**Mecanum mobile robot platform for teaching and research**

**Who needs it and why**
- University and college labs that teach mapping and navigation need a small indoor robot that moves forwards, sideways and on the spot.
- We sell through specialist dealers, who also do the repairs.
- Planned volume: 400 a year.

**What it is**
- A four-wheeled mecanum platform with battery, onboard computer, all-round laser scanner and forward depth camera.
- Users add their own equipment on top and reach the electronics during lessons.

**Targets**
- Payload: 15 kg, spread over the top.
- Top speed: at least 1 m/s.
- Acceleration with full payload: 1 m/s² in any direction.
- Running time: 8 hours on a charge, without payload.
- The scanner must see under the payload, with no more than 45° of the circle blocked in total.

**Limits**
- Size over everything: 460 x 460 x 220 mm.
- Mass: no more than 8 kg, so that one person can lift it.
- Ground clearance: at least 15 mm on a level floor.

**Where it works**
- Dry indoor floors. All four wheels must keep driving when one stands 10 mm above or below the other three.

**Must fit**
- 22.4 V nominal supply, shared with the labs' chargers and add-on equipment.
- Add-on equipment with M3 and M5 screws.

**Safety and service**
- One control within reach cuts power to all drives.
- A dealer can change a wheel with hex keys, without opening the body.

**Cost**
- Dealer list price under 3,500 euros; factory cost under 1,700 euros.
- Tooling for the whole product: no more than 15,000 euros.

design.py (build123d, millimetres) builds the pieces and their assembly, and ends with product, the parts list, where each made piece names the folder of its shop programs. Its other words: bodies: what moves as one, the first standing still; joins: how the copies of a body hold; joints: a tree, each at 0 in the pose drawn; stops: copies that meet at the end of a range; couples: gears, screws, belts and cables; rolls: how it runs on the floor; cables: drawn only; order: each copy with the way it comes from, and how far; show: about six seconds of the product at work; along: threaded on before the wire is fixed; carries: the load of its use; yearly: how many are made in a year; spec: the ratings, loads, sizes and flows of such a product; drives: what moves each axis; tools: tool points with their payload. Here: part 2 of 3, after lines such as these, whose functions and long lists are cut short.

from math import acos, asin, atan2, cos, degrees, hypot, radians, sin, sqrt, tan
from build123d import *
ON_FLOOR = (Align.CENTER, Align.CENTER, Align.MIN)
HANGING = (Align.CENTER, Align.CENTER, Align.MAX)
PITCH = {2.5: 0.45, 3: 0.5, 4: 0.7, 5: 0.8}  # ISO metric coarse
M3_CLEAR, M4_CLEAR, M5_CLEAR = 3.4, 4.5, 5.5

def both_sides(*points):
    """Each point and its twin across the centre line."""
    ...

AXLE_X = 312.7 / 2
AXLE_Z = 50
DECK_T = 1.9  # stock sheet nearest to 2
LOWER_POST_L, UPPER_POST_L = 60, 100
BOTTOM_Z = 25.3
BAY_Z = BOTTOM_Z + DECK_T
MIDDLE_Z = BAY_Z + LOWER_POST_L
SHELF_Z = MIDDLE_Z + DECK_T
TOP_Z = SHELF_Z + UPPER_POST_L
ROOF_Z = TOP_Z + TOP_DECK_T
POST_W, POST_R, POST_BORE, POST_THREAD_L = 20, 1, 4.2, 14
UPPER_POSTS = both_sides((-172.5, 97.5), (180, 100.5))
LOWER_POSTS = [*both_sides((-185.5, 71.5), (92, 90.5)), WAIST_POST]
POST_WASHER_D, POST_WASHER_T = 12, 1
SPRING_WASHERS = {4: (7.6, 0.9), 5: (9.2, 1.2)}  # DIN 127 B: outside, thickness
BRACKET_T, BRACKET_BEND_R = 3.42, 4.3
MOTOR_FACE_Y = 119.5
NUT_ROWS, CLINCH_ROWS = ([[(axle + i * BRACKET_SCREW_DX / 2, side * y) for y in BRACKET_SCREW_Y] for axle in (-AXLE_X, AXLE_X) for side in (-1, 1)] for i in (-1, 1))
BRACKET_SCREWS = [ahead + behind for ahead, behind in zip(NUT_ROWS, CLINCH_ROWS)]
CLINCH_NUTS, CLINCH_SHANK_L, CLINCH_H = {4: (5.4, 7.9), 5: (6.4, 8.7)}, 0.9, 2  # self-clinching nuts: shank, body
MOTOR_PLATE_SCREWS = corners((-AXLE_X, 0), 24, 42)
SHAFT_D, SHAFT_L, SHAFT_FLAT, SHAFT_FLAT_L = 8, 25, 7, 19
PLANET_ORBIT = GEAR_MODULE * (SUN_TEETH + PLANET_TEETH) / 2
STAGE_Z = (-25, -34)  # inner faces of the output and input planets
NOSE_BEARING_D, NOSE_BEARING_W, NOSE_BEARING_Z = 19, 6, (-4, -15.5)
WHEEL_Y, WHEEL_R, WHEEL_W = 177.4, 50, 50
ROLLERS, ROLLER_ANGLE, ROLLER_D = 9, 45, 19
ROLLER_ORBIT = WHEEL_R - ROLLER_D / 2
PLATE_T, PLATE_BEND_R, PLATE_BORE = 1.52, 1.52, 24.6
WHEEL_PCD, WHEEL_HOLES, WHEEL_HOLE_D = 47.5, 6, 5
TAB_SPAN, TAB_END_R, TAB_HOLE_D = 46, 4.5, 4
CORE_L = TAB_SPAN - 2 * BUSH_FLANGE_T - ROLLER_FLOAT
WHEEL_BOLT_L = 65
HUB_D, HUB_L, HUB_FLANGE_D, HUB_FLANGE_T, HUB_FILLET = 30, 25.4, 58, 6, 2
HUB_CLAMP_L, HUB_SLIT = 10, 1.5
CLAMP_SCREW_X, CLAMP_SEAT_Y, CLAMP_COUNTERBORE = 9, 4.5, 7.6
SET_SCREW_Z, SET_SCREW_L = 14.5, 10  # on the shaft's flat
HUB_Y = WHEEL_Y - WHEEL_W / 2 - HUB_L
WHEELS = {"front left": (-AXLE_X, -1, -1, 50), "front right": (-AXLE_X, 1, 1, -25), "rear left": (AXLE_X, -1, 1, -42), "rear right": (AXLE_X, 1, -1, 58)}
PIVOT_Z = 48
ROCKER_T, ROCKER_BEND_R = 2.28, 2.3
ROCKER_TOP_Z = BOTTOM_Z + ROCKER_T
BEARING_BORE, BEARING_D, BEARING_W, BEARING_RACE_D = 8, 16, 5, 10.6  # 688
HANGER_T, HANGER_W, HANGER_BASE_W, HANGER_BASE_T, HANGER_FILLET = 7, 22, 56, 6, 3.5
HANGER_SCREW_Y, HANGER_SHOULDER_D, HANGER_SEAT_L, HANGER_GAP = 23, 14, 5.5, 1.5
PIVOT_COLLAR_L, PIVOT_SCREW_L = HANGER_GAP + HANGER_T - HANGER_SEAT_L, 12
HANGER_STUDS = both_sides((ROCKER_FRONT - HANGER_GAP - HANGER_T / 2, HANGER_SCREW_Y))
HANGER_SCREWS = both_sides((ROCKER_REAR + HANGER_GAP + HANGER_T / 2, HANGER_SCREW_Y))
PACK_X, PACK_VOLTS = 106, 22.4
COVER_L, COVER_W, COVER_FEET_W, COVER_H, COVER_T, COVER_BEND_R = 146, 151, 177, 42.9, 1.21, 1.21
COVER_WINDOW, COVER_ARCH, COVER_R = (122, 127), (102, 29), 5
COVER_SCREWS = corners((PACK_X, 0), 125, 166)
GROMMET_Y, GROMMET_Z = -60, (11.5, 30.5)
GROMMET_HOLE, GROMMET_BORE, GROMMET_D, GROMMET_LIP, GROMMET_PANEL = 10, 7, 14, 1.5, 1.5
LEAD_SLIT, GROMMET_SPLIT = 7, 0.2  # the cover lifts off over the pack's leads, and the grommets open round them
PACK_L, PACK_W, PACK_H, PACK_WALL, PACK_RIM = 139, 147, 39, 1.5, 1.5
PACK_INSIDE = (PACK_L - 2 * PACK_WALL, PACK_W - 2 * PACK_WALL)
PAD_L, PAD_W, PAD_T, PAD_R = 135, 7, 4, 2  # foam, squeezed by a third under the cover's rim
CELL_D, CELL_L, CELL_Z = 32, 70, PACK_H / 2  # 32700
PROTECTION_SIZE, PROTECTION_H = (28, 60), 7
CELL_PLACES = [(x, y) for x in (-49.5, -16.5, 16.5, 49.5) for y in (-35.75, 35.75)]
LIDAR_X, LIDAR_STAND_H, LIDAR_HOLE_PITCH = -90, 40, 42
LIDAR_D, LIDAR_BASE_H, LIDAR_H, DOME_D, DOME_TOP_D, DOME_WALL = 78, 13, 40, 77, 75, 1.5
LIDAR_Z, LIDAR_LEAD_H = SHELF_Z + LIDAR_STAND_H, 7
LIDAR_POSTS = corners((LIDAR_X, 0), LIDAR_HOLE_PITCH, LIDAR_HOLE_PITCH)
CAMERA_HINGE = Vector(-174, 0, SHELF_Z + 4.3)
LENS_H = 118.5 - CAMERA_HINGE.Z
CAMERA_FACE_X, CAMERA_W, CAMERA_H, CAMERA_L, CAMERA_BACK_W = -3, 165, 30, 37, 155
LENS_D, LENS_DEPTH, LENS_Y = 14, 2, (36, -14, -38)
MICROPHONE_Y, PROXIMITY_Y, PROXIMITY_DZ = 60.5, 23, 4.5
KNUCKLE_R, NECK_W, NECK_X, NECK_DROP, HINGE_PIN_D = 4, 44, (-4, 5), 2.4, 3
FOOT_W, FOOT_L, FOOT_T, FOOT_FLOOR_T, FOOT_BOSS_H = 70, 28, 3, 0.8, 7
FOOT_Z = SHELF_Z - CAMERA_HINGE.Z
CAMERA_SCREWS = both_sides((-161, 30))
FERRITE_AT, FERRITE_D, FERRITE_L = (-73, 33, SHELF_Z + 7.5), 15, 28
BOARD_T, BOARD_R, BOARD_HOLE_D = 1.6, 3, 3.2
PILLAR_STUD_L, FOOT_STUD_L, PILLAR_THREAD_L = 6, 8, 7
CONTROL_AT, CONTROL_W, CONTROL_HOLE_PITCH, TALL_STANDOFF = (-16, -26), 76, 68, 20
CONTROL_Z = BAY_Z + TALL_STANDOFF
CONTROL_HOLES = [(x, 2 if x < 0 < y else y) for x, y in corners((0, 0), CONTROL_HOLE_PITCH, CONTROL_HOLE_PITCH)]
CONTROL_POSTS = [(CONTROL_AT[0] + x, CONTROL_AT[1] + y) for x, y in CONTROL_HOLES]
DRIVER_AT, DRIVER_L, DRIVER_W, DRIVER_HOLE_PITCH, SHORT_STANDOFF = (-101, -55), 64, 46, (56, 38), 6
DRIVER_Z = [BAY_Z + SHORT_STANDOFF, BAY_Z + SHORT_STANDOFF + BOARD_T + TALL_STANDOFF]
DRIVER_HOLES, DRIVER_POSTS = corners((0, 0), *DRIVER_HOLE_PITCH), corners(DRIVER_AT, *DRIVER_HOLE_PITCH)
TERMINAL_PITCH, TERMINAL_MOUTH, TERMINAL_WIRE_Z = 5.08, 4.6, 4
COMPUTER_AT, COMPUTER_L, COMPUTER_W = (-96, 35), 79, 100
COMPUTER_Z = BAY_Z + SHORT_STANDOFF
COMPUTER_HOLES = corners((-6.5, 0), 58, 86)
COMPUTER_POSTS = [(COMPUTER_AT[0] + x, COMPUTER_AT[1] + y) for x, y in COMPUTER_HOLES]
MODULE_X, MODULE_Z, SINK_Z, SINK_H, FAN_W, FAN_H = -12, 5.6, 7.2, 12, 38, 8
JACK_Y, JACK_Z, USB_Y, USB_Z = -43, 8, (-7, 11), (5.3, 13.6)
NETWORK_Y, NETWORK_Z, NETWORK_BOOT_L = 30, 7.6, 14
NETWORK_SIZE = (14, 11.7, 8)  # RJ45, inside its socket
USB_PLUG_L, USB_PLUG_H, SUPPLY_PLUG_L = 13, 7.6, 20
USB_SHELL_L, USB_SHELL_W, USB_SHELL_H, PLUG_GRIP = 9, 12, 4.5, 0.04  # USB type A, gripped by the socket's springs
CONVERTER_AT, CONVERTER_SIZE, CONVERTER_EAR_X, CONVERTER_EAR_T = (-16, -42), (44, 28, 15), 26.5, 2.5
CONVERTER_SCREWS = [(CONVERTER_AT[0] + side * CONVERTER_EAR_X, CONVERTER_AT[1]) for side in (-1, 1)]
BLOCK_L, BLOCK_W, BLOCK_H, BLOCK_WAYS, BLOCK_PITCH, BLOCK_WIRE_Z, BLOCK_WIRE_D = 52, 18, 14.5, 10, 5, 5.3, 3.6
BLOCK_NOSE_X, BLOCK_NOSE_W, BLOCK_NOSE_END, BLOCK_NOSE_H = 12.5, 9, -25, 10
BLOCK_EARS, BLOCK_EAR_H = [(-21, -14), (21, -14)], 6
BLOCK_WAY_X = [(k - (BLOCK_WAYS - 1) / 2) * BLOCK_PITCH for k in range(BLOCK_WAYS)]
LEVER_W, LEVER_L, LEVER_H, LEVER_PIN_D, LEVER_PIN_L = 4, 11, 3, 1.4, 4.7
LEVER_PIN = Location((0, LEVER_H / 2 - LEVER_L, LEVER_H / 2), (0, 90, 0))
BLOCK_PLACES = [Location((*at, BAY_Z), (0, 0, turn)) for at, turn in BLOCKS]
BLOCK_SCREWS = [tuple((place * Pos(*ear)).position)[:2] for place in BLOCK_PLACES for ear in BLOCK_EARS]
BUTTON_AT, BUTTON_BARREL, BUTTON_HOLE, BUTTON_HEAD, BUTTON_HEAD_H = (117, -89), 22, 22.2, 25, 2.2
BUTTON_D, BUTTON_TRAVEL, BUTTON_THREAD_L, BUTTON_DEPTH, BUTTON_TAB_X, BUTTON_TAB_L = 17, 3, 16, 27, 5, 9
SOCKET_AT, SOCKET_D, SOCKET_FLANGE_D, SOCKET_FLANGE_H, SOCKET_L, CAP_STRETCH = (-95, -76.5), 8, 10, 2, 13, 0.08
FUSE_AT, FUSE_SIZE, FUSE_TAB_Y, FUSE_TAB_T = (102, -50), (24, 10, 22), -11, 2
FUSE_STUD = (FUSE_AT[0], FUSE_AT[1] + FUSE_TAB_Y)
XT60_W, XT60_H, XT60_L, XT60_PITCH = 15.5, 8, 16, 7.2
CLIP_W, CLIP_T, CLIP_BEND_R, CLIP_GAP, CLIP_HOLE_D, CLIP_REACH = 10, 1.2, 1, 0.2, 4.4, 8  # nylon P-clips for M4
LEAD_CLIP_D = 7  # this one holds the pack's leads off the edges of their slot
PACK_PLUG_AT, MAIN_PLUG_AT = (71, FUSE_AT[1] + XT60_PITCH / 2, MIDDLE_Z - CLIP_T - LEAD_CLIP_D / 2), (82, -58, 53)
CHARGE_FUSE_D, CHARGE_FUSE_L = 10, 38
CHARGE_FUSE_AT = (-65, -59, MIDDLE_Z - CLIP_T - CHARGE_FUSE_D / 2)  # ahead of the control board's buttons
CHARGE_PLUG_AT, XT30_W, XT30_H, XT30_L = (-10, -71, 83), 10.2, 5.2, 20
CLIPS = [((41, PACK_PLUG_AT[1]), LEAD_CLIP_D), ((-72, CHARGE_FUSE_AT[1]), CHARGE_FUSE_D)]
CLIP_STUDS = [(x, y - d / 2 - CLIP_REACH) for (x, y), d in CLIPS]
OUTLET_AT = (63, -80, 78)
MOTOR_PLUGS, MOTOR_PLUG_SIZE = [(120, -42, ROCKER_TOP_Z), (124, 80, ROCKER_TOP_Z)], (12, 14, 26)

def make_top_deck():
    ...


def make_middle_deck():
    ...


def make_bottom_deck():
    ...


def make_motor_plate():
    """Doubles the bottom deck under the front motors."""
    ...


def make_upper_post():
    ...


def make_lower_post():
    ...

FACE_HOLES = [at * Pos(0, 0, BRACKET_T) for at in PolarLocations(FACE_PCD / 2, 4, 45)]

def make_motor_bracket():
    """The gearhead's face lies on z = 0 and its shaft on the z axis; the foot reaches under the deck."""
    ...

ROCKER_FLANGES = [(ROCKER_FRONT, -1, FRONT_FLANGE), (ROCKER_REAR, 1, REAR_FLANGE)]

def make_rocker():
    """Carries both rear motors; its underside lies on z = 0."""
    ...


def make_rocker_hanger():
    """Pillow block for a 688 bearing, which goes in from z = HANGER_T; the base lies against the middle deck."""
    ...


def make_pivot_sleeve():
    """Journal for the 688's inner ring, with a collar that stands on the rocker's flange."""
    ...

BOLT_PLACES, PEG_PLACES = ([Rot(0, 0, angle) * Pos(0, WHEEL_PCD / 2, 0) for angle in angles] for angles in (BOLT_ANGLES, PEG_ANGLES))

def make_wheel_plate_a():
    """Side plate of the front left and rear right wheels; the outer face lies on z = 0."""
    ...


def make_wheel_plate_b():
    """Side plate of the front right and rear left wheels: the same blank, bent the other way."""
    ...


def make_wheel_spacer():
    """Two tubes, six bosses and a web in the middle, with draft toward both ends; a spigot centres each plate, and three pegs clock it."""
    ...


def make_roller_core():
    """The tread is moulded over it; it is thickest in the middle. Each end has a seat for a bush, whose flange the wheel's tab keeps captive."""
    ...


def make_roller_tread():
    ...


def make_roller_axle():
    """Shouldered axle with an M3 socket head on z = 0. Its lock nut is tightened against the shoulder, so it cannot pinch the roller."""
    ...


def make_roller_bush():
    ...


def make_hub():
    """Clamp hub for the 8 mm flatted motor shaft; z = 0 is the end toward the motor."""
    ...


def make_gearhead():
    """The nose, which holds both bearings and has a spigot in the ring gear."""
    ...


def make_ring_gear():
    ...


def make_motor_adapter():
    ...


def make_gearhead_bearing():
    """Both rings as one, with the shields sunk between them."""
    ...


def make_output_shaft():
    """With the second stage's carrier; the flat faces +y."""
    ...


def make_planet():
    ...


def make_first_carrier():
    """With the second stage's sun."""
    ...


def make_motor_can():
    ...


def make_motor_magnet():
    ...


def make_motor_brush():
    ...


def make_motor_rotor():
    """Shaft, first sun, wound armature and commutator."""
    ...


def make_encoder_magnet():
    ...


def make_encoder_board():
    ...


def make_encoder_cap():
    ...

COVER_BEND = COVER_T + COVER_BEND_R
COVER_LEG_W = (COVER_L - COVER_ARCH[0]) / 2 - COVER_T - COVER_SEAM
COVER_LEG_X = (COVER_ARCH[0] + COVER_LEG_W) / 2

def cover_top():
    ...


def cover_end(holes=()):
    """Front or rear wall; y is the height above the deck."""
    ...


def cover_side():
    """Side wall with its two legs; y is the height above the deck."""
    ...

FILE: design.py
def cover_feet():
    """The two feet of one side, from the end of their bends at y = 0."""
    start = COVER_W / 2 + COVER_BEND_R
    with BuildSketch() as feet:
        with Locations((-COVER_LEG_X, 0), (COVER_LEG_X, 0)):
            Rectangle(COVER_LEG_W, COVER_FEET_W / 2 - start, align=(Align.CENTER, Align.MIN))
        fillet(feet.vertices().group_by(Axis.Y)[-1], COVER_R)
        with Locations(*[(x - PACK_X, y - start) for x, y in COVER_SCREWS if y > 0]):
            Circle(M4_CLEAR / 2, mode=Mode.SUBTRACT)
    return feet.sketch


def make_battery_cover():
    x, y, z = COVER_L / 2 - COVER_BEND, COVER_W / 2 - COVER_BEND, COVER_H - COVER_BEND
    with BuildPart() as cover:
        extrude(Pos(0, 0, COVER_H) * cover_top(), -COVER_T)
        for way in (-1, 1):
            # front and rear walls
            with BuildSketch(Plane.YZ.offset(way * x)):
                with Locations((0, COVER_H - COVER_T / 2)):
                    Rectangle(2 * y, COVER_T)
            revolve(axis=Axis((way * x, 0, z), (0, way, 0)), revolution_arc=90)
            extrude(Plane.YZ.offset(way * COVER_L / 2) * cover_end([(GROMMET_Y, h) for h in GROMMET_Z if way < 0]), -way * COVER_T)
            # side walls
            with BuildSketch(Plane.XZ.offset(-way * y)):
                with Locations((0, COVER_H - COVER_T / 2)):
                    Rectangle(2 * x, COVER_T)
            revolve(axis=Axis((0, way * y, z), (-way, 0, 0)), revolution_arc=90)
            extrude(Plane.XZ.offset(-way * COVER_W / 2) * cover_side(), way * COVER_T)
            # feet
            foot_y = way * (COVER_W / 2 + COVER_BEND_R)
            with BuildSketch(Plane.XZ.offset(-foot_y)):
                with Locations((-COVER_LEG_X, COVER_T / 2), (COVER_LEG_X, COVER_T / 2)):
                    Rectangle(COVER_LEG_W, COVER_T)
            revolve(axis=Axis((0, foot_y, COVER_BEND), (-way, 0, 0)), revolution_arc=90)
            extrude(Location((0, foot_y, 0), (0, 0, 90 - way * 90)) * cover_feet(), COVER_T)
    return cover.part


def make_pack_pad():
    """Foam strip between the pack and the cover's rim, as cut."""
    with BuildPart() as pad:
        with BuildSketch():
            RectangleRounded(PAD_L, PAD_W, PAD_R)
        extrude(amount=PAD_T)
    return pad.part


def make_pack_case():
    with BuildPart() as case:
        Box(PACK_L, PACK_W, PACK_H - PACK_WALL, align=ON_FLOOR)
        fillet(case.edges().filter_by(Axis.Z), PACK_WALL)
        with Locations((0, 0, PACK_WALL)):
            Box(*PACK_INSIDE, PACK_H, align=ON_FLOOR, mode=Mode.SUBTRACT)
    return case.part


def make_pack_lid():
    with BuildPart() as lid:
        with BuildSketch():
            RectangleRounded(PACK_L, PACK_W, PACK_WALL)
        extrude(amount=-PACK_WALL)
        fillet(lid.edges().group_by(Axis.Z)[-1], 1)
        with BuildSketch(Plane.XY.offset(-PACK_WALL)):
            Rectangle(*PACK_INSIDE)
            offset(amount=-PACK_WALL, mode=Mode.SUBTRACT)
        extrude(amount=-PACK_RIM)
    return lid.part


def make_pack_cradle():
    """Moulded nest for the cells; the eighth bay is hollow, with the protection board under its floor."""
    with BuildPart() as cradle:
        Box(*PACK_INSIDE, PACK_H - 2 * PACK_WALL - PACK_RIM, align=ON_FLOOR)
        with Locations(*above(CELL_PLACES[1:], CELL_Z - PACK_WALL)):
            Cylinder(CELL_D / 2, CELL_L, rotation=(90, 0, 0), mode=Mode.SUBTRACT)
            Box(CELL_D - 8, CELL_L, 2 * PACK_H, mode=Mode.SUBTRACT)
        with Locations(CELL_PLACES[0]):
            Box(*PROTECTION_SIZE, PROTECTION_H, align=ON_FLOOR, mode=Mode.SUBTRACT)
        with Locations((*CELL_PLACES[0], PROTECTION_H + PACK_WALL)):
            Box(CELL_D - 1, CELL_L, PACK_H, align=ON_FLOOR, mode=Mode.SUBTRACT)
    return cradle.part


def make_pack_cell():
    with BuildPart() as cell:
        Cylinder(CELL_D / 2, CELL_L)
        fillet(cell.edges().filter_by(GeomType.CIRCLE), 1)
    return cell.part


def make_pack_protection():
    with BuildPart() as board:
        Box(*PROTECTION_SIZE, BOARD_T, align=ON_FLOOR)
        Box(22, 40, PROTECTION_H, align=ON_FLOOR)  # switches under their heat spreader
    return board.part


def make_grommet():
    with BuildPart() as grommet:
        with Locations((0, 0, GROMMET_LIP / 2), (0, 0, -GROMMET_PANEL - GROMMET_LIP / 2)):
            Cylinder(GROMMET_D / 2, GROMMET_LIP)
        fillet(grommet.edges().filter_by(GeomType.CIRCLE), 0.5)
        Cylinder(GROMMET_HOLE / 2, GROMMET_PANEL, align=HANGING)
        Hole(GROMMET_BORE / 2)
        fillet(grommet.edges().filter_by(GeomType.CIRCLE).group_by(SortBy.RADIUS)[1], 0.4)
        Box(GROMMET_D, GROMMET_SPLIT, GROMMET_D, align=(Align.MAX, Align.CENTER, Align.CENTER), mode=Mode.SUBTRACT)
    return grommet.part


# ================================================================ sensors, bought whole
def make_lidar_base():
    with BuildPart() as base:
        Cylinder(LIDAR_D / 2, LIDAR_BASE_H, align=ON_FLOOR)
        fillet(base.edges().sort_by(Axis.Z)[0], 1.5)
        with Locations(Location((LIDAR_D / 2 - 1, 0, LIDAR_LEAD_H), (0, 90, 0))):
            Cone(4.5, 3, 9, align=ON_FLOOR)  # strain relief
        with Locations((0, 0, LIDAR_BASE_H)):
            Cylinder(LIDAR_D / 2 - 3, 4, align=HANGING, mode=Mode.SUBTRACT)
            Cylinder(3.05, 10, align=HANGING, mode=Mode.SUBTRACT)
        with GridLocations(LIDAR_HOLE_PITCH, LIDAR_HOLE_PITCH, 2, 2):
            Cylinder(3 / 2, 7.5, align=ON_FLOOR, mode=Mode.SUBTRACT)  # M3
    return base.part


def make_lidar_dome():
    height = LIDAR_H - LIDAR_BASE_H
    with BuildPart() as dome:
        Cone(DOME_D / 2, DOME_TOP_D / 2, height, align=ON_FLOOR)
        fillet(dome.edges().sort_by(Axis.Z)[-1], 3)
        Cone(DOME_D / 2 - DOME_WALL, DOME_TOP_D / 2 - DOME_WALL, height - DOME_WALL, align=ON_FLOOR, mode=Mode.SUBTRACT)
    return dome.part


def make_lidar_scanner():
    """Turntable with the sending and receiving optics."""
    with BuildPart() as scanner:
        with Locations((0, 0, -3.9)):
            Cylinder(30, 6, align=ON_FLOOR)
        Cylinder(3, 9.9, align=HANGING)
        Box(40, 34, 21, align=ON_FLOOR)
        with Locations(*[Location((20, y, 12), (0, 90, 0)) for y in (-8, 8)]):
            Cylinder(7, 14)
    return scanner.part


def make_camera_body():
    """Origin on the hinge pin; the lenses look toward -x."""
    face = Plane.YZ.offset(CAMERA_FACE_X).shift_origin((CAMERA_FACE_X, 0, LENS_H))
    with BuildPart() as camera:
        with BuildSketch(face):
            SlotOverall(CAMERA_W, CAMERA_H)
        with BuildSketch(face.offset(CAMERA_L)):
            SlotOverall(CAMERA_BACK_W, CAMERA_H - 1)
        loft(ruled=True)
        fillet(camera.edges().group_by(Axis.X)[0], 1)
        fillet(camera.edges().group_by(Axis.X)[-1], 2)
        with BuildSketch(face):
            SlotOverall(CAMERA_W - 5, CAMERA_H - 5)
        extrude(amount=0.6, taper=50, mode=Mode.SUBTRACT)  # front glass, sunk in its bezel
        with BuildSketch(face):
            with Locations(*[(y, 0) for y in LENS_Y]):
                Circle(LENS_D / 2)
            with Locations((-MICROPHONE_Y, 0), (MICROPHONE_Y, 0)):
                Circle(0.8)
            with Locations((PROXIMITY_Y, -PROXIMITY_DZ), (PROXIMITY_Y, PROXIMITY_DZ)):
                Circle(1.7)
        extrude(amount=LENS_DEPTH, mode=Mode.SUBTRACT)
        with BuildSketch(Plane.XZ) as neck:
            Polygon((NECK_X[0], -NECK_DROP), (NECK_X[1], -NECK_DROP), (NECK_X[1] + 6, LENS_H - CAMERA_H / 2 + 1), (0, LENS_H - CAMERA_H / 2 + 1), (0, KNUCKLE_R + 2), (NECK_X[0], KNUCKLE_R), align=None)
            Circle(HINGE_PIN_D / 2 + 0.03, mode=Mode.SUBTRACT)
        extrude(amount=NECK_W / 2, both=True)
    return camera.part


def make_camera_lens():
    with BuildPart() as lens:
        Cylinder(LENS_D / 2, 0.8, align=ON_FLOOR)
    return lens.part


def make_camera_foot():
    with BuildPart() as foot:
        with BuildSketch(Plane.XY.offset(FOOT_Z)):
            with Locations((-KNUCKLE_R, 0)):
                RectangleRounded(FOOT_L, FOOT_W, 2, align=(Align.MIN, Align.CENTER))
        extrude(amount=FOOT_T)
        Cylinder(KNUCKLE_R, FOOT_W, rotation=(90, 0, 0))
        with Locations((0, 0, FOOT_Z + FOOT_FLOOR_T)):
            Box(22, NECK_W + 0.2, 10, align=ON_FLOOR, mode=Mode.SUBTRACT)
        Cylinder(HINGE_PIN_D / 2, FOOT_W + 2, rotation=(90, 0, 0))
        with Locations(*[(x - CAMERA_HINGE.X, y, FOOT_Z) for x, y in CAMERA_SCREWS]):
            Cylinder(3.2, FOOT_BOSS_H, align=ON_FLOOR)
            Cylinder(3 / 2, FOOT_BOSS_H - 1, align=ON_FLOOR, mode=Mode.SUBTRACT)  # M3
    return foot.part


def make_ferrite():
    with BuildPart() as ferrite:
        Cylinder(FERRITE_D / 2, FERRITE_L)
        fillet(ferrite.edges().filter_by(GeomType.CIRCLE), 2.5)
        Hole(4.2 / 2)
    return ferrite.part


# ================================================================ boards and electrics
def bare_board(length, width, holes):
    with BuildPart() as board:
        with BuildSketch():
            RectangleRounded(length, width, BOARD_R)
            with Locations(*holes):
                Circle(BOARD_HOLE_D / 2, mode=Mode.SUBTRACT)
        extrude(amount=BOARD_T)
    return board.part


def make_control_board():
    return bare_board(CONTROL_W, CONTROL_W, CONTROL_HOLES)


def make_driver_board():
    return bare_board(DRIVER_L, DRIVER_W, DRIVER_HOLES)


def make_computer_carrier():
    with BuildPart() as carrier:
        with BuildSketch():
            RectangleRounded(COMPUTER_L, COMPUTER_W, BOARD_R)
            with Locations(*COMPUTER_HOLES):
                Circle(2.75 / 2, mode=Mode.SUBTRACT)
        extrude(amount=BOARD_T)
        with Locations((MODULE_X + 20, 0, 0)):
            Box(7, 74, MODULE_Z, align=ON_FLOOR)  # module socket
        with Locations((MODULE_X + 6, COMPUTER_W / 2 - 3.5, 0)):
            Box(50, 5, 10, align=ON_FLOOR)  # 40-pin header
    return carrier.part


def make_computer_ports():
    """Supply jack, display port, two double USB-A sockets and the network socket."""
    edge, flush = COMPUTER_L / 2, (Align.MAX, Align.CENTER, Align.MIN)
    with BuildPart() as ports:
        with Locations((edge - 10, -4, BOARD_T)):
            Box(2, 78, 3, align=flush)
        for y, size in ((JACK_Y, (12, 9, 11)), (-27, (14, 17, 7)), *[(y, (17, 14.5, 16)) for y in USB_Y], (NETWORK_Y, (21, 16, 13.5))):
            with Locations((edge, y, BOARD_T)):
                Box(*size, align=flush)
        with Locations(*[(edge, y, z) for y in USB_Y for z in USB_Z]):
            Box(USB_SHELL_L, USB_SHELL_W - PLUG_GRIP, USB_SHELL_H - PLUG_GRIP, align=(Align.MAX, Align.CENTER, Align.CENTER), mode=Mode.SUBTRACT)
        with Locations((edge, NETWORK_Y, NETWORK_Z)):
            Box(NETWORK_SIZE[0], *[size - PLUG_GRIP for size in NETWORK_SIZE[1:]], align=(Align.MAX, Align.CENTER, Align.CENTER), mode=Mode.SUBTRACT)
        with Locations(Location((edge, JACK_Y, JACK_Z), (0, 90, 0))):
            Cylinder(5.5 / 2, 9.5, align=HANGING, mode=Mode.SUBTRACT)
    return ports.part


def make_computer_module():
    with BuildPart() as module:
        with Locations((MODULE_X, 0, MODULE_Z)):
            Box(45, 69.6, SINK_Z - MODULE_Z, align=ON_FLOOR)
    return module.part


def make_computer_sink():
    with BuildPart() as sink:
        with Locations((MODULE_X, 0, SINK_Z)):
            Box(39, 58, SINK_H, align=ON_FLOOR)
        with Locations((MODULE_X, 0, SINK_Z + 3)):
            with GridLocations(3.2, 0, 12, 1):
                Box(2.2, 58, SINK_H, align=ON_FLOOR, mode=Mode.SUBTRACT)
    return sink.part


def make_computer_fan():
    with BuildPart() as fan:
        with BuildSketch(Plane((MODULE_X, 0, SINK_Z + SINK_H))):
            RectangleRounded(FAN_W, FAN_W, 3)
            Circle(FAN_W / 2 - 1.5, mode=Mode.SUBTRACT)
            Circle(7)
            with PolarLocations(12, 7):
                Rectangle(13, 2, rotation=20)
        extrude(amount=FAN_H)
    return fan.part


def make_usb_plug():
    """Short USB-A plug; the shell points to -x."""
    with BuildPart() as plug:
        Box(USB_PLUG_L, 15.5, USB_PLUG_H, align=(Align.MIN, Align.CENTER, Align.CENTER))
        fillet(plug.edges(), 1.5)
        Box(USB_SHELL_L, USB_SHELL_W, USB_SHELL_H, align=(Align.MAX, Align.CENTER, Align.CENTER))
    return plug.part


def make_network_plug():
    """RJ45 plug in its boot; the contacts point to -x."""
    with BuildPart() as plug:
        Box(NETWORK_BOOT_L, NETWORK_SIZE[1] + 2, NETWORK_SIZE[2] + 2, align=(Align.MIN, Align.CENTER, Align.CENTER))
        fillet(plug.edges(), 1.5)
        Box(*NETWORK_SIZE, align=(Align.MAX, Align.CENTER, Align.CENTER))
    return plug.part


def make_supply_plug():
    """5.5 x 2.5 barrel plug; the barrel points to -z."""
    with BuildPart() as plug:
        Cone(4.5, 3, SUPPLY_PLUG_L, align=ON_FLOOR)
        Cylinder(5.5 / 2, 9.5, align=HANGING)
    return plug.part


def make_converter():
    length, width, height = CONVERTER_SIZE
    with BuildPart() as converter:
        with BuildSketch():
            SlotCenterToCenter(2 * CONVERTER_EAR_X, 8)
            with GridLocations(2 * CONVERTER_EAR_X, 0, 2, 1):
                Circle(M3_CLEAR / 2, mode=Mode.SUBTRACT)
        extrude(amount=CONVERTER_EAR_T)
        Box(length, width, height, align=ON_FLOOR)
        with Locations((0, 0, height)):
            with GridLocations(0, 4, 1, 6):
                Box(length, 2.2, 3, align=HANGING, mode=Mode.SUBTRACT)  # fins
    return converter.part


def lever_places(pole):
    """pole: -1 for the blue levers, 1 for the orange ones."""
    ways = [Pos(x, BLOCK_W / 2, BLOCK_H - LEVER_H) for x in BLOCK_WAY_X if x * pole > 0]
    return [*ways, Location((pole * BLOCK_NOSE_X, BLOCK_NOSE_END + 3, BLOCK_H - LEVER_H), (0, 0, 180))]


def make_block():
    """Two-pole lever distribution block: a row of ten ways on +y, and one more for each pole on -y."""
    with BuildPart() as block:
        Box(BLOCK_L, BLOCK_W, BLOCK_H, align=ON_FLOOR)
        fillet(block.edges().filter_by(Axis.X).group_by(Axis.Z)[-1].sort_by(Axis.Y)[0], 2)
        with BuildSketch(Plane.YZ.offset(-BLOCK_NOSE_X), Plane.YZ.offset(BLOCK_NOSE_X)):
            Polygon((BLOCK_NOSE_END, 0), (0, 0), (0, BLOCK_H), (BLOCK_NOSE_END + 9, BLOCK_H), (BLOCK_NOSE_END + 3, BLOCK_H - LEVER_H), (BLOCK_NOSE_END + 3, BLOCK_NOSE_H), (BLOCK_NOSE_END, BLOCK_NOSE_H), align=None)
        extrude(amount=BLOCK_NOSE_W / 2, both=True)
        with BuildSketch():
            with Locations(*[(x, y + 3) for x, y in BLOCK_EARS]):
                SlotCenterToCenter(6, 9.5, rotation=90)
        extrude(amount=BLOCK_EAR_H)
        with Locations(*BLOCK_EARS):
            Hole(M3_CLEAR / 2)
        with Locations(*[(x, y, BLOCK_EAR_H) for x, y in BLOCK_EARS]):
            Cylinder(3, BLOCK_H, align=ON_FLOOR, mode=Mode.SUBTRACT)
        with Locations(*lever_places(-1), *lever_places(1)):
            Box(LEVER_W, LEVER_L, LEVER_H, align=(Align.CENTER, Align.MAX, Align.MIN), mode=Mode.SUBTRACT)
        with Locations(*[at * LEVER_PIN for at in lever_places(-1) + lever_places(1)]):
            Cylinder(LEVER_PIN_D / 2, LEVER_PIN_L, mode=Mode.SUBTRACT)
        mouths = [(x, BLOCK_W / 2) for x in BLOCK_WAY_X] + [(pole * BLOCK_NOSE_X, BLOCK_NOSE_END) for pole in (-1, 1)]
        with Locations(*[Location((x, y, BLOCK_WIRE_Z), (90, 0, 0)) for x, y in mouths]):
            Cylinder(BLOCK_WIRE_D / 2, 10, mode=Mode.SUBTRACT)
    return block.part


def make_lever():
    with BuildPart() as lever:
        Box(LEVER_W, LEVER_L, LEVER_H + 0.6, align=(Align.CENTER, Align.MAX, Align.MIN))
        fillet(lever.edges().filter_by(Axis.X).group_by(Axis.Z)[-1].sort_by(Axis.Y)[-1], LEVER_H)
        with Locations(LEVER_PIN):
            Cylinder(LEVER_PIN_D / 2, LEVER_PIN_L)
    return lever.part


def make_button_body():
    with BuildPart() as body:
        Cylinder(BUTTON_HEAD / 2, BUTTON_HEAD_H, align=ON_FLOOR)
        chamfer(body.edges().sort_by(Axis.Z)[-1], 1.2)
        Cylinder(BUTTON_BARREL / 2, BUTTON_THREAD_L, align=HANGING)
        with Locations((0, 0, -0.4 - BUTTON_TRAVEL)):
            Cylinder(BUTTON_D / 2 + 0.1, 9, align=ON_FLOOR, mode=Mode.SUBTRACT)
        add(make_button_contacts(), mode=Mode.SUBTRACT)
    return body.part


def make_button_contacts():
    with BuildPart() as contacts:
        with Locations((0, 0, -BUTTON_THREAD_L)):
            Box(17, 13, BUTTON_DEPTH - BUTTON_THREAD_L, align=HANGING)
            Box(12, 10, 2, align=ON_FLOOR)
        with Locations((0, 0, 2 - BUTTON_THREAD_L)):
            Box(14, 12, 6, align=ON_FLOOR)  # bayonet in the barrel
        with Locations((-BUTTON_TAB_X, 0, -BUTTON_DEPTH), (BUTTON_TAB_X, 0, -BUTTON_DEPTH)):
            Box(4.8, 0.8, BUTTON_TAB_L, align=HANGING)
    return contacts.part


def make_button():
    with BuildPart() as button:
        with Locations((0, 0, -0.4)):
            Cylinder(BUTTON_D / 2, BUTTON_HEAD_H + 0.4, align=ON_FLOOR)
        fillet(button.edges().sort_by(Axis.Z)[-1], 0.3)
    return button.part


def panel_nut(across_flats, thread, height):
    with BuildPart() as nut:
        with BuildSketch():
            RegularPolygon(across_flats / 2, 6, major_radius=False, rotation=30)
            Circle(thread / 2, mode=Mode.SUBTRACT)
        extrude(amount=-height)
    return nut.part


def make_charge_socket():
    with BuildPart() as socket:
        Cylinder(SOCKET_FLANGE_D / 2, SOCKET_FLANGE_H, align=ON_FLOOR)
        Cylinder(SOCKET_D / 2, 8, align=HANGING)
        Cylinder(3.2, SOCKET_L, align=HANGING)
        Cylinder(4 / 2, 16, mode=Mode.SUBTRACT)
    return socket.part


def make_socket_cap():
    """Rubber dust cap, with a pull tab and the loop of its strap."""
    with BuildPart() as cap:
        Cylinder(SOCKET_FLANGE_D / 2 + 1, 5.5, align=ON_FLOOR)
        with Locations((0, 6, 4.9)):
            Box(5, 8, 1.2)
        with BuildSketch(Plane.YZ):
            with Locations((-8.5, 3.4)):
                Circle(3.4)
                Circle(2.4, mode=Mode.SUBTRACT)
        extrude(amount=2, both=True)
        Cylinder((SOCKET_FLANGE_D - CAP_STRETCH) / 2, SOCKET_FLANGE_H, align=ON_FLOOR, mode=Mode.SUBTRACT)
    return cap.part


def make_fuse_holder():
    with BuildPart() as holder:
        Box(*FUSE_SIZE, align=HANGING)
        fillet(holder.edges().group_by(Axis.Z)[0], 2)
        with BuildSketch():
            with Locations((0, FUSE_TAB_Y / 2)):
                SlotCenterToCenter(-FUSE_TAB_Y, 10, rotation=90)
            with Locations((0, FUSE_TAB_Y)):
                Circle(M4_CLEAR / 2, mode=Mode.SUBTRACT)
        extrude(amount=-FUSE_TAB_T)
    return holder.part


def make_charge_fuse():
    """In-line holder, along z."""
    with BuildPart() as holder:
        Cylinder(CHARGE_FUSE_D / 2, CHARGE_FUSE_L)
        chamfer(holder.edges().filter_by(GeomType.CIRCLE), 1.5)
    return holder.part


def make_clip(d):
    """The lower leg lies on z = 0 and points to +x; what it holds runs along y."""
    loop_r, bend_r, screw_x = (d + CLIP_T) / 2, CLIP_BEND_R + CLIP_T / 2, d / 2 + CLIP_REACH
    axis_z, upper_z, end = d / 2 + CLIP_T, 1.5 * CLIP_T + CLIP_GAP, screw_x + CLIP_W / 2
    fall = degrees(asin((axis_z - upper_z - bend_r) / (loop_r + bend_r)))
    bend_x = (loop_r + bend_r) * cos(radians(fall))
    with BuildPart() as clip:
        with BuildLine(Plane.XZ) as path:
            Line((end, CLIP_T / 2), (0, CLIP_T / 2))
            CenterArc((0, axis_z), loop_r, -90, -270 - fall)
            CenterArc((bend_x, upper_z + bend_r), bend_r, 180 - fall, 90 + fall)
            Line((bend_x, upper_z), (end, upper_z))
        with BuildSketch(Plane((end, 0, CLIP_T / 2), (0, 1, 0), (-1, 0, 0))):
            Rectangle(CLIP_W, CLIP_T)
        sweep(path=path.line)
        with Locations((screw_x, 0)):
            Cylinder(CLIP_HOLE_D / 2, d, mode=Mode.SUBTRACT)
        fillet(clip.edges().filter_by(Axis.Z).group_by(Axis.X)[-1], 0.4 * CLIP_W)
    return clip.part


def keyed_plug(length):
    """XT60 housing along z, keyed by two cut corners, with a bore for each pole."""
    with BuildPart() as plug:
        with BuildSketch() as section:
            Rectangle(XT60_W, XT60_H)
            chamfer(section.vertices().group_by(Axis.X)[-1], 2.5)
            with GridLocations(XT60_PITCH, 0, 2, 1):
                Circle(3.6 / 2, mode=Mode.SUBTRACT)
        extrude(amount=length / 2, both=True)
    return plug.part


def make_pack_plug():
    return keyed_plug(2 * XT60_L)


def make_charge_plug():
    """XT30 pair, mated, along x and keyed by two cut corners."""
    with BuildPart() as plug:
        with BuildSketch(Plane.YZ) as section:
            Rectangle(XT30_W, XT30_H)
            chamfer(section.vertices().group_by(Axis.X)[-1], 1.5)
        extrude(amount=XT30_L / 2, both=True)
    return plug.part


def make_outlet():
    return keyed_plug(XT60_L)


def make_motor_plug():
    """Two-pole pluggable screw terminal, mated."""
    length, width, height = MOTOR_PLUG_SIZE
    with BuildPart() as plug:
        Box(length - 3, width, height, align=ON_FLOOR)
        with Locations((0, 0, height)):
            Box(length, width + 6, 10, align=HANGING)
            with GridLocations(0, TERMINAL_PITCH, 1, 2):
                Hole(2.6 / 2, 6)
    return plug.part


# ================================================================ standard parts
CAP_HEADS = {3: (5.5, 2.5), 4: (7, 3), 5: (8.5, 4)}  # ISO 4762: head, key
PAN_HEADS = {2.5: (5, 2.1), 3: (5.6, 2.4)}  # ISO 7045: head, height
LOCK_NUTS = {3: (5.5, 4), 4: (7, 5)}  # ISO 10511: across flats, height


def ring(bore, outside, height):
    with BuildPart() as part:
        Cylinder(outside / 2, height, align=ON_FLOOR)
        Hole(bore / 2)
    return part.part


def make_bearing_ring(bore, outside):
    with BuildPart() as race:
        Cylinder(outside / 2, BEARING_W, align=ON_FLOOR)
        Hole(bore / 2)
        chamfer(race.edges().filter_by(GeomType.CIRCLE), 0.3)
    return race.part

def make_cap_screw(d, length):
    head, key = CAP_HEADS[d]
    with BuildPart() as screw:
        Cylinder(head / 2, d, align=ON_FLOOR)
        Cylinder(d / 2, length, align=HANGING)
        chamfer([screw.edges().sort_by(Axis.Z)[end] for end in (0, -1)], 0.1 * d)
        with BuildSketch(Plane.XY.offset(d)):
            RegularPolygon(key / 2, 6, major_radius=False)
        extrude(amount=-0.55 * d, mode=Mode.SUBTRACT)
    return screw.part


def make_pan_screw(d, length):
    head, height = PAN_HEADS[d]
    with BuildPart() as screw:
        Cylinder(head / 2, height, align=ON_FLOOR)
        fillet(screw.edges().sort_by(Axis.Z)[-1], 0.55 * height)
        Cylinder(d / 2, length, align=HANGING)
        with Locations((0, 0, height)):
            with PolarLocations(0, 2, 0, 180):
                Box(d, 0.22 * d, 0.55 * height, align=HANGING, mode=Mode.SUBTRACT)
    return screw.part


def make_pivot_screw():
    """ISO 7380 M5."""
    with BuildPart() as screw:
        with BuildSketch(Plane.XZ):
            with BuildLine():
                Polyline((1.9, 2.75), (0, 2.75), (0, -PIVOT_SCREW_L), (1.9, -PIVOT_SCREW_L), (2.5, 0.6 - PIVOT_SCREW_L), (2.5, 0), (4.75, 0), (4.75, 0.4))
                RadiusArc((4.75, 0.4), (1.9, 2.75), -5)
            make_face()
        revolve()
        with BuildSketch(Plane.XY.offset(2.75)):
            RegularPolygon(3 / 2, 6, major_radius=False)
        extrude(amount=-1.6, mode=Mode.SUBTRACT)
    return screw.part


def make_set_screw():
    with BuildPart() as screw:
        Cylinder(4 / 2, SET_SCREW_L, align=HANGING)
        chamfer(screw.edges().sort_by(Axis.Z)[0], 0.48)
        with BuildSketch():
            RegularPolygon(2 / 2, 6, major_radius=False)
        extrude(amount=-3, mode=Mode.SUBTRACT)
    return screw.part


def make_lock_nut(d):
    flats, height = LOCK_NUTS[d]
    with BuildPart() as nut:
        with BuildSketch():
            RegularPolygon(flats / 2, 6, major_radius=False)
        extrude(amount=0.8 * d)
        Cylinder(0.47 * flats, height, align=ON_FLOOR)
        chamfer(nut.edges().sort_by(Axis.Z)[-1], 0.12 * d)
        Hole(d / 2)
    return nut.part


def make_computer_nut():
    """ISO 4032 M2.5."""
    with BuildPart() as nut:
        with BuildSketch():
            RegularPolygon(5 / 2, 6, major_radius=False)
        extrude(amount=2)
        Hole(2.5 / 2)
    return nut.part


def make_stud(length):
    with BuildPart() as stud:
        Cylinder(4 / 2, length, align=ON_FLOOR)
        chamfer(stud.edges().sort_by(Axis.Z)[-1], 0.48)
    return stud.part


def make_clinch_nut(d):
    shank, body = CLINCH_NUTS[d]
    with BuildPart() as nut:
        Cylinder(body / 2, CLINCH_H, align=ON_FLOOR)
        Cylinder(shank / 2, CLINCH_SHANK_L, align=HANGING)
        Hole(d / 2)
    return nut.part


def make_spring_washer(d):
    outside, thickness = SPRING_WASHERS[d]
    with BuildPart() as washer:
        Cylinder(outside / 2, thickness, align=ON_FLOOR)
        Hole(d / 2 + 0.3)
        with Locations(Location((outside / 2, 0, thickness / 2), (30, 0, 0))):
            Box(outside / 2, 0.3, 4 * thickness, mode=Mode.SUBTRACT)
    return washer.part


def make_standoff(d, length, stud=0):
    """Hexagonal; tapped right through, or with a stud below and a blind thread above."""
    with BuildPart() as standoff:
        with BuildSketch():
            RegularPolygon((d + 2.5) / 2, 6, major_radius=False)
        extrude(amount=length)
        with Locations((0, 0, length)):
            Cylinder(d / 2, min(PILLAR_THREAD_L, length - 1) if stud else length, align=HANGING, mode=Mode.SUBTRACT)
        if stud:
            Cylinder(d / 2, stud, align=HANGING)
    return standoff.part


# ================================================================ places
FLIP = Rot(180, 0, 0)
# on each axle: z points outward along it from the centre line, y up
AXLES = [Location(Plane((x, 0, AXLE_Z), (-side, 0, 0), (0, side, 0))) for x, side, _, _ in WHEELS.values()]
MOTORS = [axle * Pos(0, 0, MOTOR_FACE_Y) for axle in AXLES]
WHEEL_PLACES = [axle * Location((0, 0, WHEEL_Y), (0, 0, turn)) for axle, (_, _, _, turn) in zip(AXLES, WHEELS.values())]
HANDS = [hand for _, _, hand, _ in WHEELS.values()]
HUBS = [wheel * Location((0, 0, HUB_Y - WHEEL_Y), (0, 0, 360 / WHEEL_HOLES)) for wheel in WHEEL_PLACES]
SHAFTS = [hub * Pos(0, 0, MOTOR_FACE_Y - HUB_Y) for hub in HUBS]
ROLLER_PLACES = [wheel * Rot(0, 0, k * 360 / ROLLERS) * Location((0, ROLLER_ORBIT, 0), (0, hand * ROLLER_ANGLE, 0)) for wheel, hand in zip(WHEEL_PLACES, HANDS) for k in range(ROLLERS)]
WHEEL_BOLTS = [wheel * bolt for wheel in WHEEL_PLACES for bolt in BOLT_PLACES]
PLATE_PLACES = [Pos(0, 0, -WHEEL_W / 2), Location((0, 0, WHEEL_W / 2), (0, 180, 0))]
# on each flange of the rocker: z points outward along the pivot, y up
PIVOTS = [Location(Plane((x, 0, PIVOT_Z), (0, way, 0), (way, 0, 0))) for x, way, _ in ROCKER_FLANGES]
PACK = Pos(PACK_X, 0, SHELF_Z)
COMPUTER = Pos(*COMPUTER_AT, COMPUTER_Z)
USB_PLUGS = [COMPUTER * Pos(COMPUTER_L / 2, y, z) for y, z in ((USB_Y[0], USB_Z[1]), (USB_Y[1], USB_Z[1]), (USB_Y[1], USB_Z[0]))]
NETWORK_PLUG = COMPUTER * Pos(COMPUTER_L / 2, NETWORK_Y, NETWORK_Z)
SUPPLY_PLUG = COMPUTER * Location((COMPUTER_L / 2, JACK_Y, JACK_Z), (0, 90, 0))
CLIP_PLACES = [Location((*at, MIDDLE_Z), (0, 0, -90)) * FLIP for at, _ in CLIPS]
POST_TOPS = [Pos(*at, ROOF_Z) for at in UPPER_POSTS] + [Pos(*at, SHELF_Z) for at in LOWER_POSTS]
POST_FEET = [Pos(*at, MIDDLE_Z) * FLIP for at in UPPER_POSTS] + [Pos(*at, BOTTOM_Z) * FLIP for at in LOWER_POSTS]


def above(points, z):
    return [Pos(x, y, z) for x, y in points]


def below(points, z):
    return [Pos(x, y, z) * FLIP for x, y in points]


def each(places, *pieces_at):
    """Copies of the last argument at every place, once for each offset before it."""
    *offsets, piece = pieces_at
    return [place * offset * piece for place in places for offset in offsets or [Location()]]


if __name__ == "__main__":
    lock_nut_m3, lock_nut_m4, board_screw = make_lock_nut(3), make_lock_nut(4), make_pan_screw(3, 6)
    pillar_screw, lever = make_pan_screw(3, 8), make_lever()
    assembly = Compound(children=[
        Pos(0, 0, BOTTOM_Z) * make_bottom_deck(),  # Bottom deck-1
        Pos(0, 0, MIDDLE_Z) * make_middle_deck(),  # Middle deck-1
        Pos(0, 0, TOP_Z) * make_top_deck(),  # Top deck-1
        *each(above(LOWER_POSTS, BAY_Z), make_lower_post()),  # Lower post
        *each(above(UPPER_POSTS, SHELF_Z), make_upper_post()),  # Upper post
        *each(POST_TOPS, ring(5.3, POST_WASHER_D, POST_WASHER_T)),  # Post washer
        *each(POST_TOPS, Pos(0, 0, POST_WASHER_T), make_spring_washer(5)),  # Spring washer
        *each(POST_TOPS, Pos(0, 0, POST_WASHER_T + SPRING_WASHERS[5][1]), make_cap_screw(5, 14)),  # Post top screw
        *each(POST_FEET, make_cap_screw(5, 12)),  # Post foot screw
        Pos(-AXLE_X, 0, BAY_Z) * make_motor_plate(),  # Motor plate-1
        *each(above(MOTOR_PLATE_SCREWS, BAY_Z + DECK_T), make_cap_screw(3, 10)),  # Motor plate screw
        *each(below(MOTOR_PLATE_SCREWS, BOTTOM_Z), lock_nut_m3),  # Motor plate nut
        *each(MOTORS, make_motor_bracket()),  # Motor bracket
        *each(below(sum(BRACKET_SCREWS[:2], []), BOTTOM_Z - BRACKET_T), make_cap_screw(4, 14)),  # Front bracket screw
        *each(below(sum(BRACKET_SCREWS[2:], []), BOTTOM_Z - BRACKET_T), make_cap_screw(4, 12)),  # Rear bracket screw
        *each(above(sum(NUT_ROWS[:2], []), BAY_Z + DECK_T) + above(sum(NUT_ROWS[2:], []), ROCKER_TOP_Z), lock_nut_m4),  # Bracket nut
        *each(above(sum(CLINCH_ROWS[:2], []), BAY_Z + DECK_T) + above(sum(CLINCH_ROWS[2:], []), ROCKER_TOP_Z), make_clinch_nut(4)),  # Bracket clinch nut
        *each(MOTORS, *FACE_HOLES, make_cap_screw(3, 10)),  # Gearhead screw
        *each(MOTORS, make_gearhead()),  # Gearhead
        *each(MOTORS, make_ring_gear()),  # Ring gear
        *each(MOTORS, make_motor_adapter()),  # Motor adapter
        *each(MOTORS, *[Pos(0, 0, z) for z in NOSE_BEARING_Z], make_gearhead_bearing()),  # Gearhead bearing
        *each(SHAFTS, make_output_shaft()),  # Output shaft
        *each(SHAFTS, *[at * Pos(0, 0, z) for z in STAGE_Z for at in PolarLocations(PLANET_ORBIT, 3)], make_planet()),  # Planet
        *each(SHAFTS, make_first_carrier()),  # First carrier
        *each(MOTORS, make_motor_can()),  # Motor can
        *each(MOTORS, *PolarLocations(0, 2, 25), make_motor_magnet()),  # Motor magnet
        *each(MOTORS, *PolarLocations(0, 2), make_motor_brush()),  # Motor brush
        *each(MOTORS, make_motor_rotor()),  # Motor rotor
        *each(MOTORS, make_encoder_magnet()),  # Encoder magnet
        *each(MOTORS, make_encoder_board()),  # Encoder board
        *each(MOTORS, make_encoder_cap()),  # Encoder cap
        *each(HUBS, make_hub()),  # Hub
        *each(HUBS, Location((CLAMP_SCREW_X, CLAMP_SEAT_Y, HUB_CLAMP_L / 2), (-90, 0, 0)), make_cap_screw(4, 14)),  # Clamp screw
        *each(HUBS, Location((0, SHAFT_FLAT - SHAFT_D / 2 + SET_SCREW_L, SET_SCREW_Z), (-90, 0, 0)), make_set_screw()),  # Set screw
        *each(WHEEL_PLACES, make_wheel_spacer()),  # Wheel spacer
        *each([at for at, hand in zip(WHEEL_PLACES, HANDS) if hand < 0], *PLATE_PLACES, make_wheel_plate_a()),  # Wheel plate A
        *each([at for at, hand in zip(WHEEL_PLACES, HANDS) if hand > 0], *PLATE_PLACES, make_wheel_plate_b()),  # Wheel plate B
        *each(WHEEL_BOLTS, Pos(0, 0, WHEEL_W / 2), make_spring_washer(4)),  # Wheel washer
        *each(WHEEL_BOLTS, Pos(0, 0, WHEEL_W / 2 + SPRING_WASHERS[4][1]), make_cap_screw(4, WHEEL_BOLT_L)),  # Wheel bolt
        *each(WHEEL_BOLTS, Pos(0, 0, -WHEEL_W / 2 - HUB_FLANGE_T) * FLIP, lock_nut_m4),  # Wheel nut
        *each(ROLLER_PLACES, make_roller_tread()),  # Roller tread
        *each(ROLLER_PLACES, make_roller_core()),  # Roller core
        *each(ROLLER_PLACES, Pos(0, 0, CORE_L / 2), FLIP * Pos(0, 0, CORE_L / 2), make_roller_bush()),  # Roller bush
        *each(ROLLER_PLACES, FLIP * Pos(0, 0, TAB_SPAN / 2 + PLATE_T), make_roller_axle()),  # Roller axle
        *each(ROLLER_PLACES, Pos(0, 0, TAB_SPAN / 2 + PLATE_T), lock_nut_m3),  # Roller nut
        Pos(0, 0, BOTTOM_Z) * make_rocker(),  # Rocker-1
        *each(PIVOTS, Pos(0, 0, -ROCKER_T) * FLIP, make_clinch_nut(5)),  # Pivot nut
        *each(PIVOTS, make_pivot_sleeve()),  # Pivot sleeve
        *each(PIVOTS, Pos(0, 0, HANGER_GAP), make_rocker_hanger()),  # Rocker hanger
        *each(PIVOTS, Pos(0, 0, PIVOT_COLLAR_L), make_bearing_ring(BEARING_BORE, BEARING_RACE_D)),  # Pivot inner ring
        *each(PIVOTS, Pos(0, 0, PIVOT_COLLAR_L), make_bearing_ring(BEARING_RACE_D + 0.1, BEARING_D)),  # Pivot outer ring
        *each(PIVOTS, Pos(0, 0, PIVOT_COLLAR_L + BEARING_W), make_pivot_screw()),  # Pivot screw
        *each(below(HANGER_STUDS, SHELF_Z), make_stud(15)),  # Hanger stud
        *each(above(HANGER_SCREWS, SHELF_Z), make_cap_screw(4, 14)),  # Hanger screw
        *each(below(HANGER_STUDS + HANGER_SCREWS, MIDDLE_Z - HANGER_BASE_T), lock_nut_m4),  # Hanger nut
        PACK * make_pack_case(),  # Pack case-1
        PACK * Pos(0, 0, PACK_H) * make_pack_lid(),  # Pack lid-1
        PACK * Pos(0, 0, PACK_WALL) * make_pack_cradle(),  # Pack cradle-1
        *each([PACK * at for at in above(CELL_PLACES[1:], CELL_Z)], Rot(90, 0, 0), make_pack_cell()),  # Pack cell
        PACK * Pos(*CELL_PLACES[0], PACK_WALL) * make_pack_protection(),  # Pack protection-1
        *each([PACK], *above(both_sides((0, (COVER_WINDOW[1] + PAD_W) / 2 + 1)), PACK_H), make_pack_pad()),  # Pack pad
        PACK * make_battery_cover(),  # Battery cover-1
        *each([PACK], *[Location((-COVER_L / 2, GROMMET_Y, z), (0, -90, 0)) for z in GROMMET_Z], make_grommet()),  # Grommet
        *each(above(COVER_SCREWS, SHELF_Z + COVER_T), make_cap_screw(4, 10)),  # Cover screw
        *each(below(COVER_SCREWS, MIDDLE_Z), lock_nut_m4),  # Cover nut
        *each(below(LIDAR_POSTS, LIDAR_Z), make_standoff(3, LIDAR_STAND_H, PILLAR_STUD_L)),  # Lidar post
        *each(below(LIDAR_POSTS, MIDDLE_Z), pillar_screw),  # Lidar screw
        *each(below(CAMERA_SCREWS, MIDDLE_Z), board_screw),  # Camera screw
        Pos(LIDAR_X, 0, LIDAR_Z) * make_lidar_base(),  # Lidar base-1
        Pos(LIDAR_X, 0, LIDAR_Z + LIDAR_BASE_H) * make_lidar_dome(),  # Lidar dome-1
        Pos(LIDAR_X, 0, LIDAR_Z + LIDAR_BASE_H) * make_lidar_scanner(),  # Lidar scanner-1
        Location(FERRITE_AT, (0, 90, 0)) * make_ferrite(),  # Ferrite-1
        Pos(CAMERA_HINGE) * make_camera_foot(),  # Camera foot-1
        Pos(CAMERA_HINGE) * make_camera_body(),  # Camera body-1
        *each([Pos(CAMERA_HINGE)], *[Location((CAMERA_FACE_X + LENS_DEPTH, y, LENS_H), (0, -90, 0)) for y in LENS_Y], make_camera_lens()),  # Camera lens
        *each(above(CONTROL_POSTS, BAY_Z), make_standoff(3, TALL_STANDOFF)),  # Control post
        Pos(*CONTROL_AT, CONTROL_Z) * make_control_board(),  # Control board-1
        *each(below(CONTROL_POSTS, BOTTOM_Z) + above(CONTROL_POSTS, CONTROL_Z + BOARD_T), board_screw),  # Board screw
        *each(above(DRIVER_POSTS, BAY_Z), make_standoff(3, SHORT_STANDOFF, FOOT_STUD_L)),  # Driver foot
        *each(below(DRIVER_POSTS, BOTTOM_Z), lock_nut_m3),  # Driver nut
        *each(above(DRIVER_POSTS, DRIVER_Z[0] + BOARD_T), make_standoff(3, TALL_STANDOFF, PILLAR_STUD_L)),  # Driver post
        *each([Pos(*DRIVER_AT, z) for z in DRIVER_Z], make_driver_board()),  # Driver board
        *each(above(DRIVER_POSTS, DRIVER_Z[1] + BOARD_T), pillar_screw),  # Driver screw
        *each(above(COMPUTER_POSTS, BAY_Z), make_standoff(2.5, SHORT_STANDOFF, PILLAR_STUD_L)),  # Computer post
        *each(below(COMPUTER_POSTS, BOTTOM_Z), make_computer_nut()),  # Computer nut
        *each(above(COMPUTER_POSTS, COMPUTER_Z + BOARD_T), make_pan_screw(2.5, 5)),  # Computer screw
        COMPUTER * make_computer_carrier(),  # Computer carrier-1
        COMPUTER * make_computer_ports(),  # Computer ports-1
        COMPUTER * make_computer_module(),  # Computer module-1
        COMPUTER * make_computer_sink(),  # Computer sink-1
        COMPUTER * make_computer_fan(),  # Computer fan-1
        *each(USB_PLUGS, make_usb_plug()),  # USB plug
        NETWORK_PLUG * make_network_plug(),  # Network plug-1
        SUPPLY_PLUG * make_supply_plug(),  # Supply plug-1
        Pos(*CONVERTER_AT, BAY_Z) * make_converter(),  # Converter-1
        *each(above(CONVERTER_SCREWS, BAY_Z + CONVERTER_EAR_T), make_pan_screw(3, 10)),  # Converter screw
        *each(BLOCK_PLACES, make_block()),  # Block
        *each(BLOCK_PLACES, *lever_places(1), lever),  # Plus lever
        *each(BLOCK_PLACES, *lever_places(-1), lever),  # Minus lever
        *each(above(BLOCK_SCREWS, BAY_Z + BLOCK_EAR_H), make_pan_screw(3, 14)),  # Block screw
        *each(below(CONVERTER_SCREWS + BLOCK_SCREWS, BOTTOM_Z), lock_nut_m3),  # Deck nut
        Pos(*BUTTON_AT, SHELF_Z) * make_button_body(),  # Button body-1
        Pos(*BUTTON_AT, SHELF_Z) * make_button_contacts(),  # Button contacts-1
        Pos(*BUTTON_AT, SHELF_Z) * make_button(),  # Button-1
        Pos(*BUTTON_AT, MIDDLE_Z) * panel_nut(25, BUTTON_BARREL, 3),  # Button nut-1
        Pos(*SOCKET_AT, SHELF_Z) * make_charge_socket(),  # Charge socket-1
        Pos(*SOCKET_AT, MIDDLE_Z) * panel_nut(10, SOCKET_D, 2),  # Socket nut-1
        Pos(*SOCKET_AT, SHELF_Z) * make_socket_cap(),  # Socket cap-1
        Pos(*FUSE_STUD, SHELF_Z) * FLIP * make_stud(10),  # Fuse stud-1
        Pos(*FUSE_AT, MIDDLE_Z) * make_fuse_holder(),  # Fuse holder-1
        Pos(*FUSE_STUD, MIDDLE_Z - FUSE_TAB_T) * FLIP * lock_nut_m4,  # Fuse nut-1
        *each(below(CLIP_STUDS, SHELF_Z), make_stud(10)),  # Clip stud
        CLIP_PLACES[0] * make_clip(LEAD_CLIP_D),  # Lead clip-1
        CLIP_PLACES[1] * make_clip(CHARGE_FUSE_D),  # Fuse clip-1
        *each(below(CLIP_STUDS, MIDDLE_Z - 2 * CLIP_T - CLIP_GAP), lock_nut_m4),  # Clip nut
        Location(CHARGE_FUSE_AT, (0, 90, 0)) * make_charge_fuse(),  # Charge fuse-1
        Location(PACK_PLUG_AT, (0, 90, 90)) * make_pack_plug(),  # Pack plug-1
        Location(MAIN_PLUG_AT, (0, 90, 90)) * make_pack_plug(),  # Main plug-1
        Pos(*CHARGE_PLUG_AT) * make_charge_plug(),  # Charge plug-1
        Location(OUTLET_AT, (90, 0, 0)) * make_outlet(),  # Outlet-1
        *each([Pos(*at) for at in MOTOR_PLUGS], make_motor_plug()),  # Motor plug
    ])


# ================================================================ product
def copies(name, first, count=1):
    return [f"{name}-{k}" for k in range(first, first + count)]


def share(name, index, count=1):
    """The copies of a piece that belong to the index-th wheel, roller or pivot, at count each."""
    return copies(name, index * count + 1, count)


def way(place, x, y, z):
    """A direction of a place's own axes, in the product's."""
    return [round(v, 5) for v in (place * Pos(x, y, z)).position - place.position]


def put(names, direction=None, travel=20):
    return {"put": names, "from": list(direction), "travel": travel} if direction else {"put": names}


def made(folder, material, finish, **more):
    return {"folder": folder, "material": material, "finish": finish, **more}


def bought(name, material, finish, grams, *threads, **more):
    return {"bought": name, "material": material, "finish": finish, "grams": grams, **({"threads": list(threads)} if threads else {}), **more}


def thread(d, start, end, male=False, pitch=None):
    return {"male": male, "d": d, "pitch": pitch or PITCH[d], "from": list(start), "to": list(end)}


def standard(name, finish="stainless steel"):
    return {"bought": name, "finish": finish}


def post_threads(length):
    return [thread(5, (0, 0, 0), (0, 0, POST_THREAD_L)), thread(5, (0, 0, length), (0, 0, length - POST_THREAD_L))]


def stud_standoff(length, material, finish, grams, stud=PILLAR_STUD_L, d=3):
    name = f"{material} board pillar M{d} x {length} with a stud of {stud}"
    return bought(name, material, finish, grams, thread(d, (0, 0, 0), (0, 0, -stud), True), thread(d, (0, 0, length), (0, 0, length - min(PILLAR_THREAD_L, length - 1))))


UP, DOWN = (0, 0, 1), (0, 0, -1)
SATIN, BRIGHT = "#d8dadd anodised aluminium", "aluminium"
GEARMOTOR = "planetary gear motor 36 mm, 24 V 35 W, 27:1, 230 rpm, 1.3 N m, 500-line encoder"
BATTERY = "LiFePO4 battery pack 22.4 V 6 Ah 15 A with protection board and thermistor"
LIDAR = "360 degree lidar with its spindle motor, 30 m, 12 Hz, 5 V 2 W, Ethernet"
CAMERA = "structured-light depth camera on a friction hinge foot, 5 V 2.4 W, USB"
GPU_KIT = "Orin Nano computer on its carrier with heat sink and fan, 9 to 20 V, 15 W"
LEVER_BLOCK = "two-pole lever distribution block 2 x 6 ways, 32 A"
POWER_BUTTON = "panel push button 22 mm, latching, flush, 20 A"
CHARGE_SOCKET = "DC barrel socket, panel 4.0 x 1.7, M8, 30 V 3 A, contacts insulated from the shell, with nut and dust cap"

PIECES = {
    "Bottom deck": made("bottom_deck", "aluminium 6061-T6", SATIN),
    "Middle deck": made("middle_deck", "aluminium 6061-T6", SATIN),
    "Top deck": made("top_deck", "aluminium 6061-T6", SATIN),
    "Motor plate": made("motor_plate", "aluminium 6061-T6", SATIN),
    "Lower post": made("lower_post", "aluminium 6063-T6", BRIGHT, threads=post_threads(LOWER_POST_L)),
    "Upper post": made("upper_post", "aluminium 6061-T6", BRIGHT, threads=post_threads(UPPER_POST_L)),
    "Motor bracket": made("motor_bracket", "aluminium 5052-H32", BRIGHT),
    "Rocker": made("rocker", "aluminium 5052-H32", SATIN),
    "Rocker hanger": made("rocker_hanger", "aluminium 6061-T6", BRIGHT),
    "Pivot sleeve": made("pivot_sleeve", "stainless steel 303", "stainless steel"),
    "Hub": made("hub", "aluminium 6061-T6", BRIGHT),
    "Wheel plate A": made("wheel_plate_a", "aluminium 5052-H32", BRIGHT),
    "Wheel plate B": made("wheel_plate_b", "aluminium 5052-H32", BRIGHT),
    "Wheel spacer": made("wheel_spacer", "PA6", "white plastic"),
    "Roller tread": made("roller_tread", "TPE", "black rubber"),
    "Roller core": made("roller_core", "PA6", "black plastic"),
    "Roller axle": made("roller_axle", "stainless steel 304", "stainless steel"),
    "Battery cover": made("battery_cover", "aluminium 5052-H32", "black paint"),
    "Pack pad": made("pack_pad", "foam", "black rubber"),
    "Control board": made("control_board", "FR4", "green plastic"),
    "Driver board": made("driver_board", "FR4", "green plastic"),
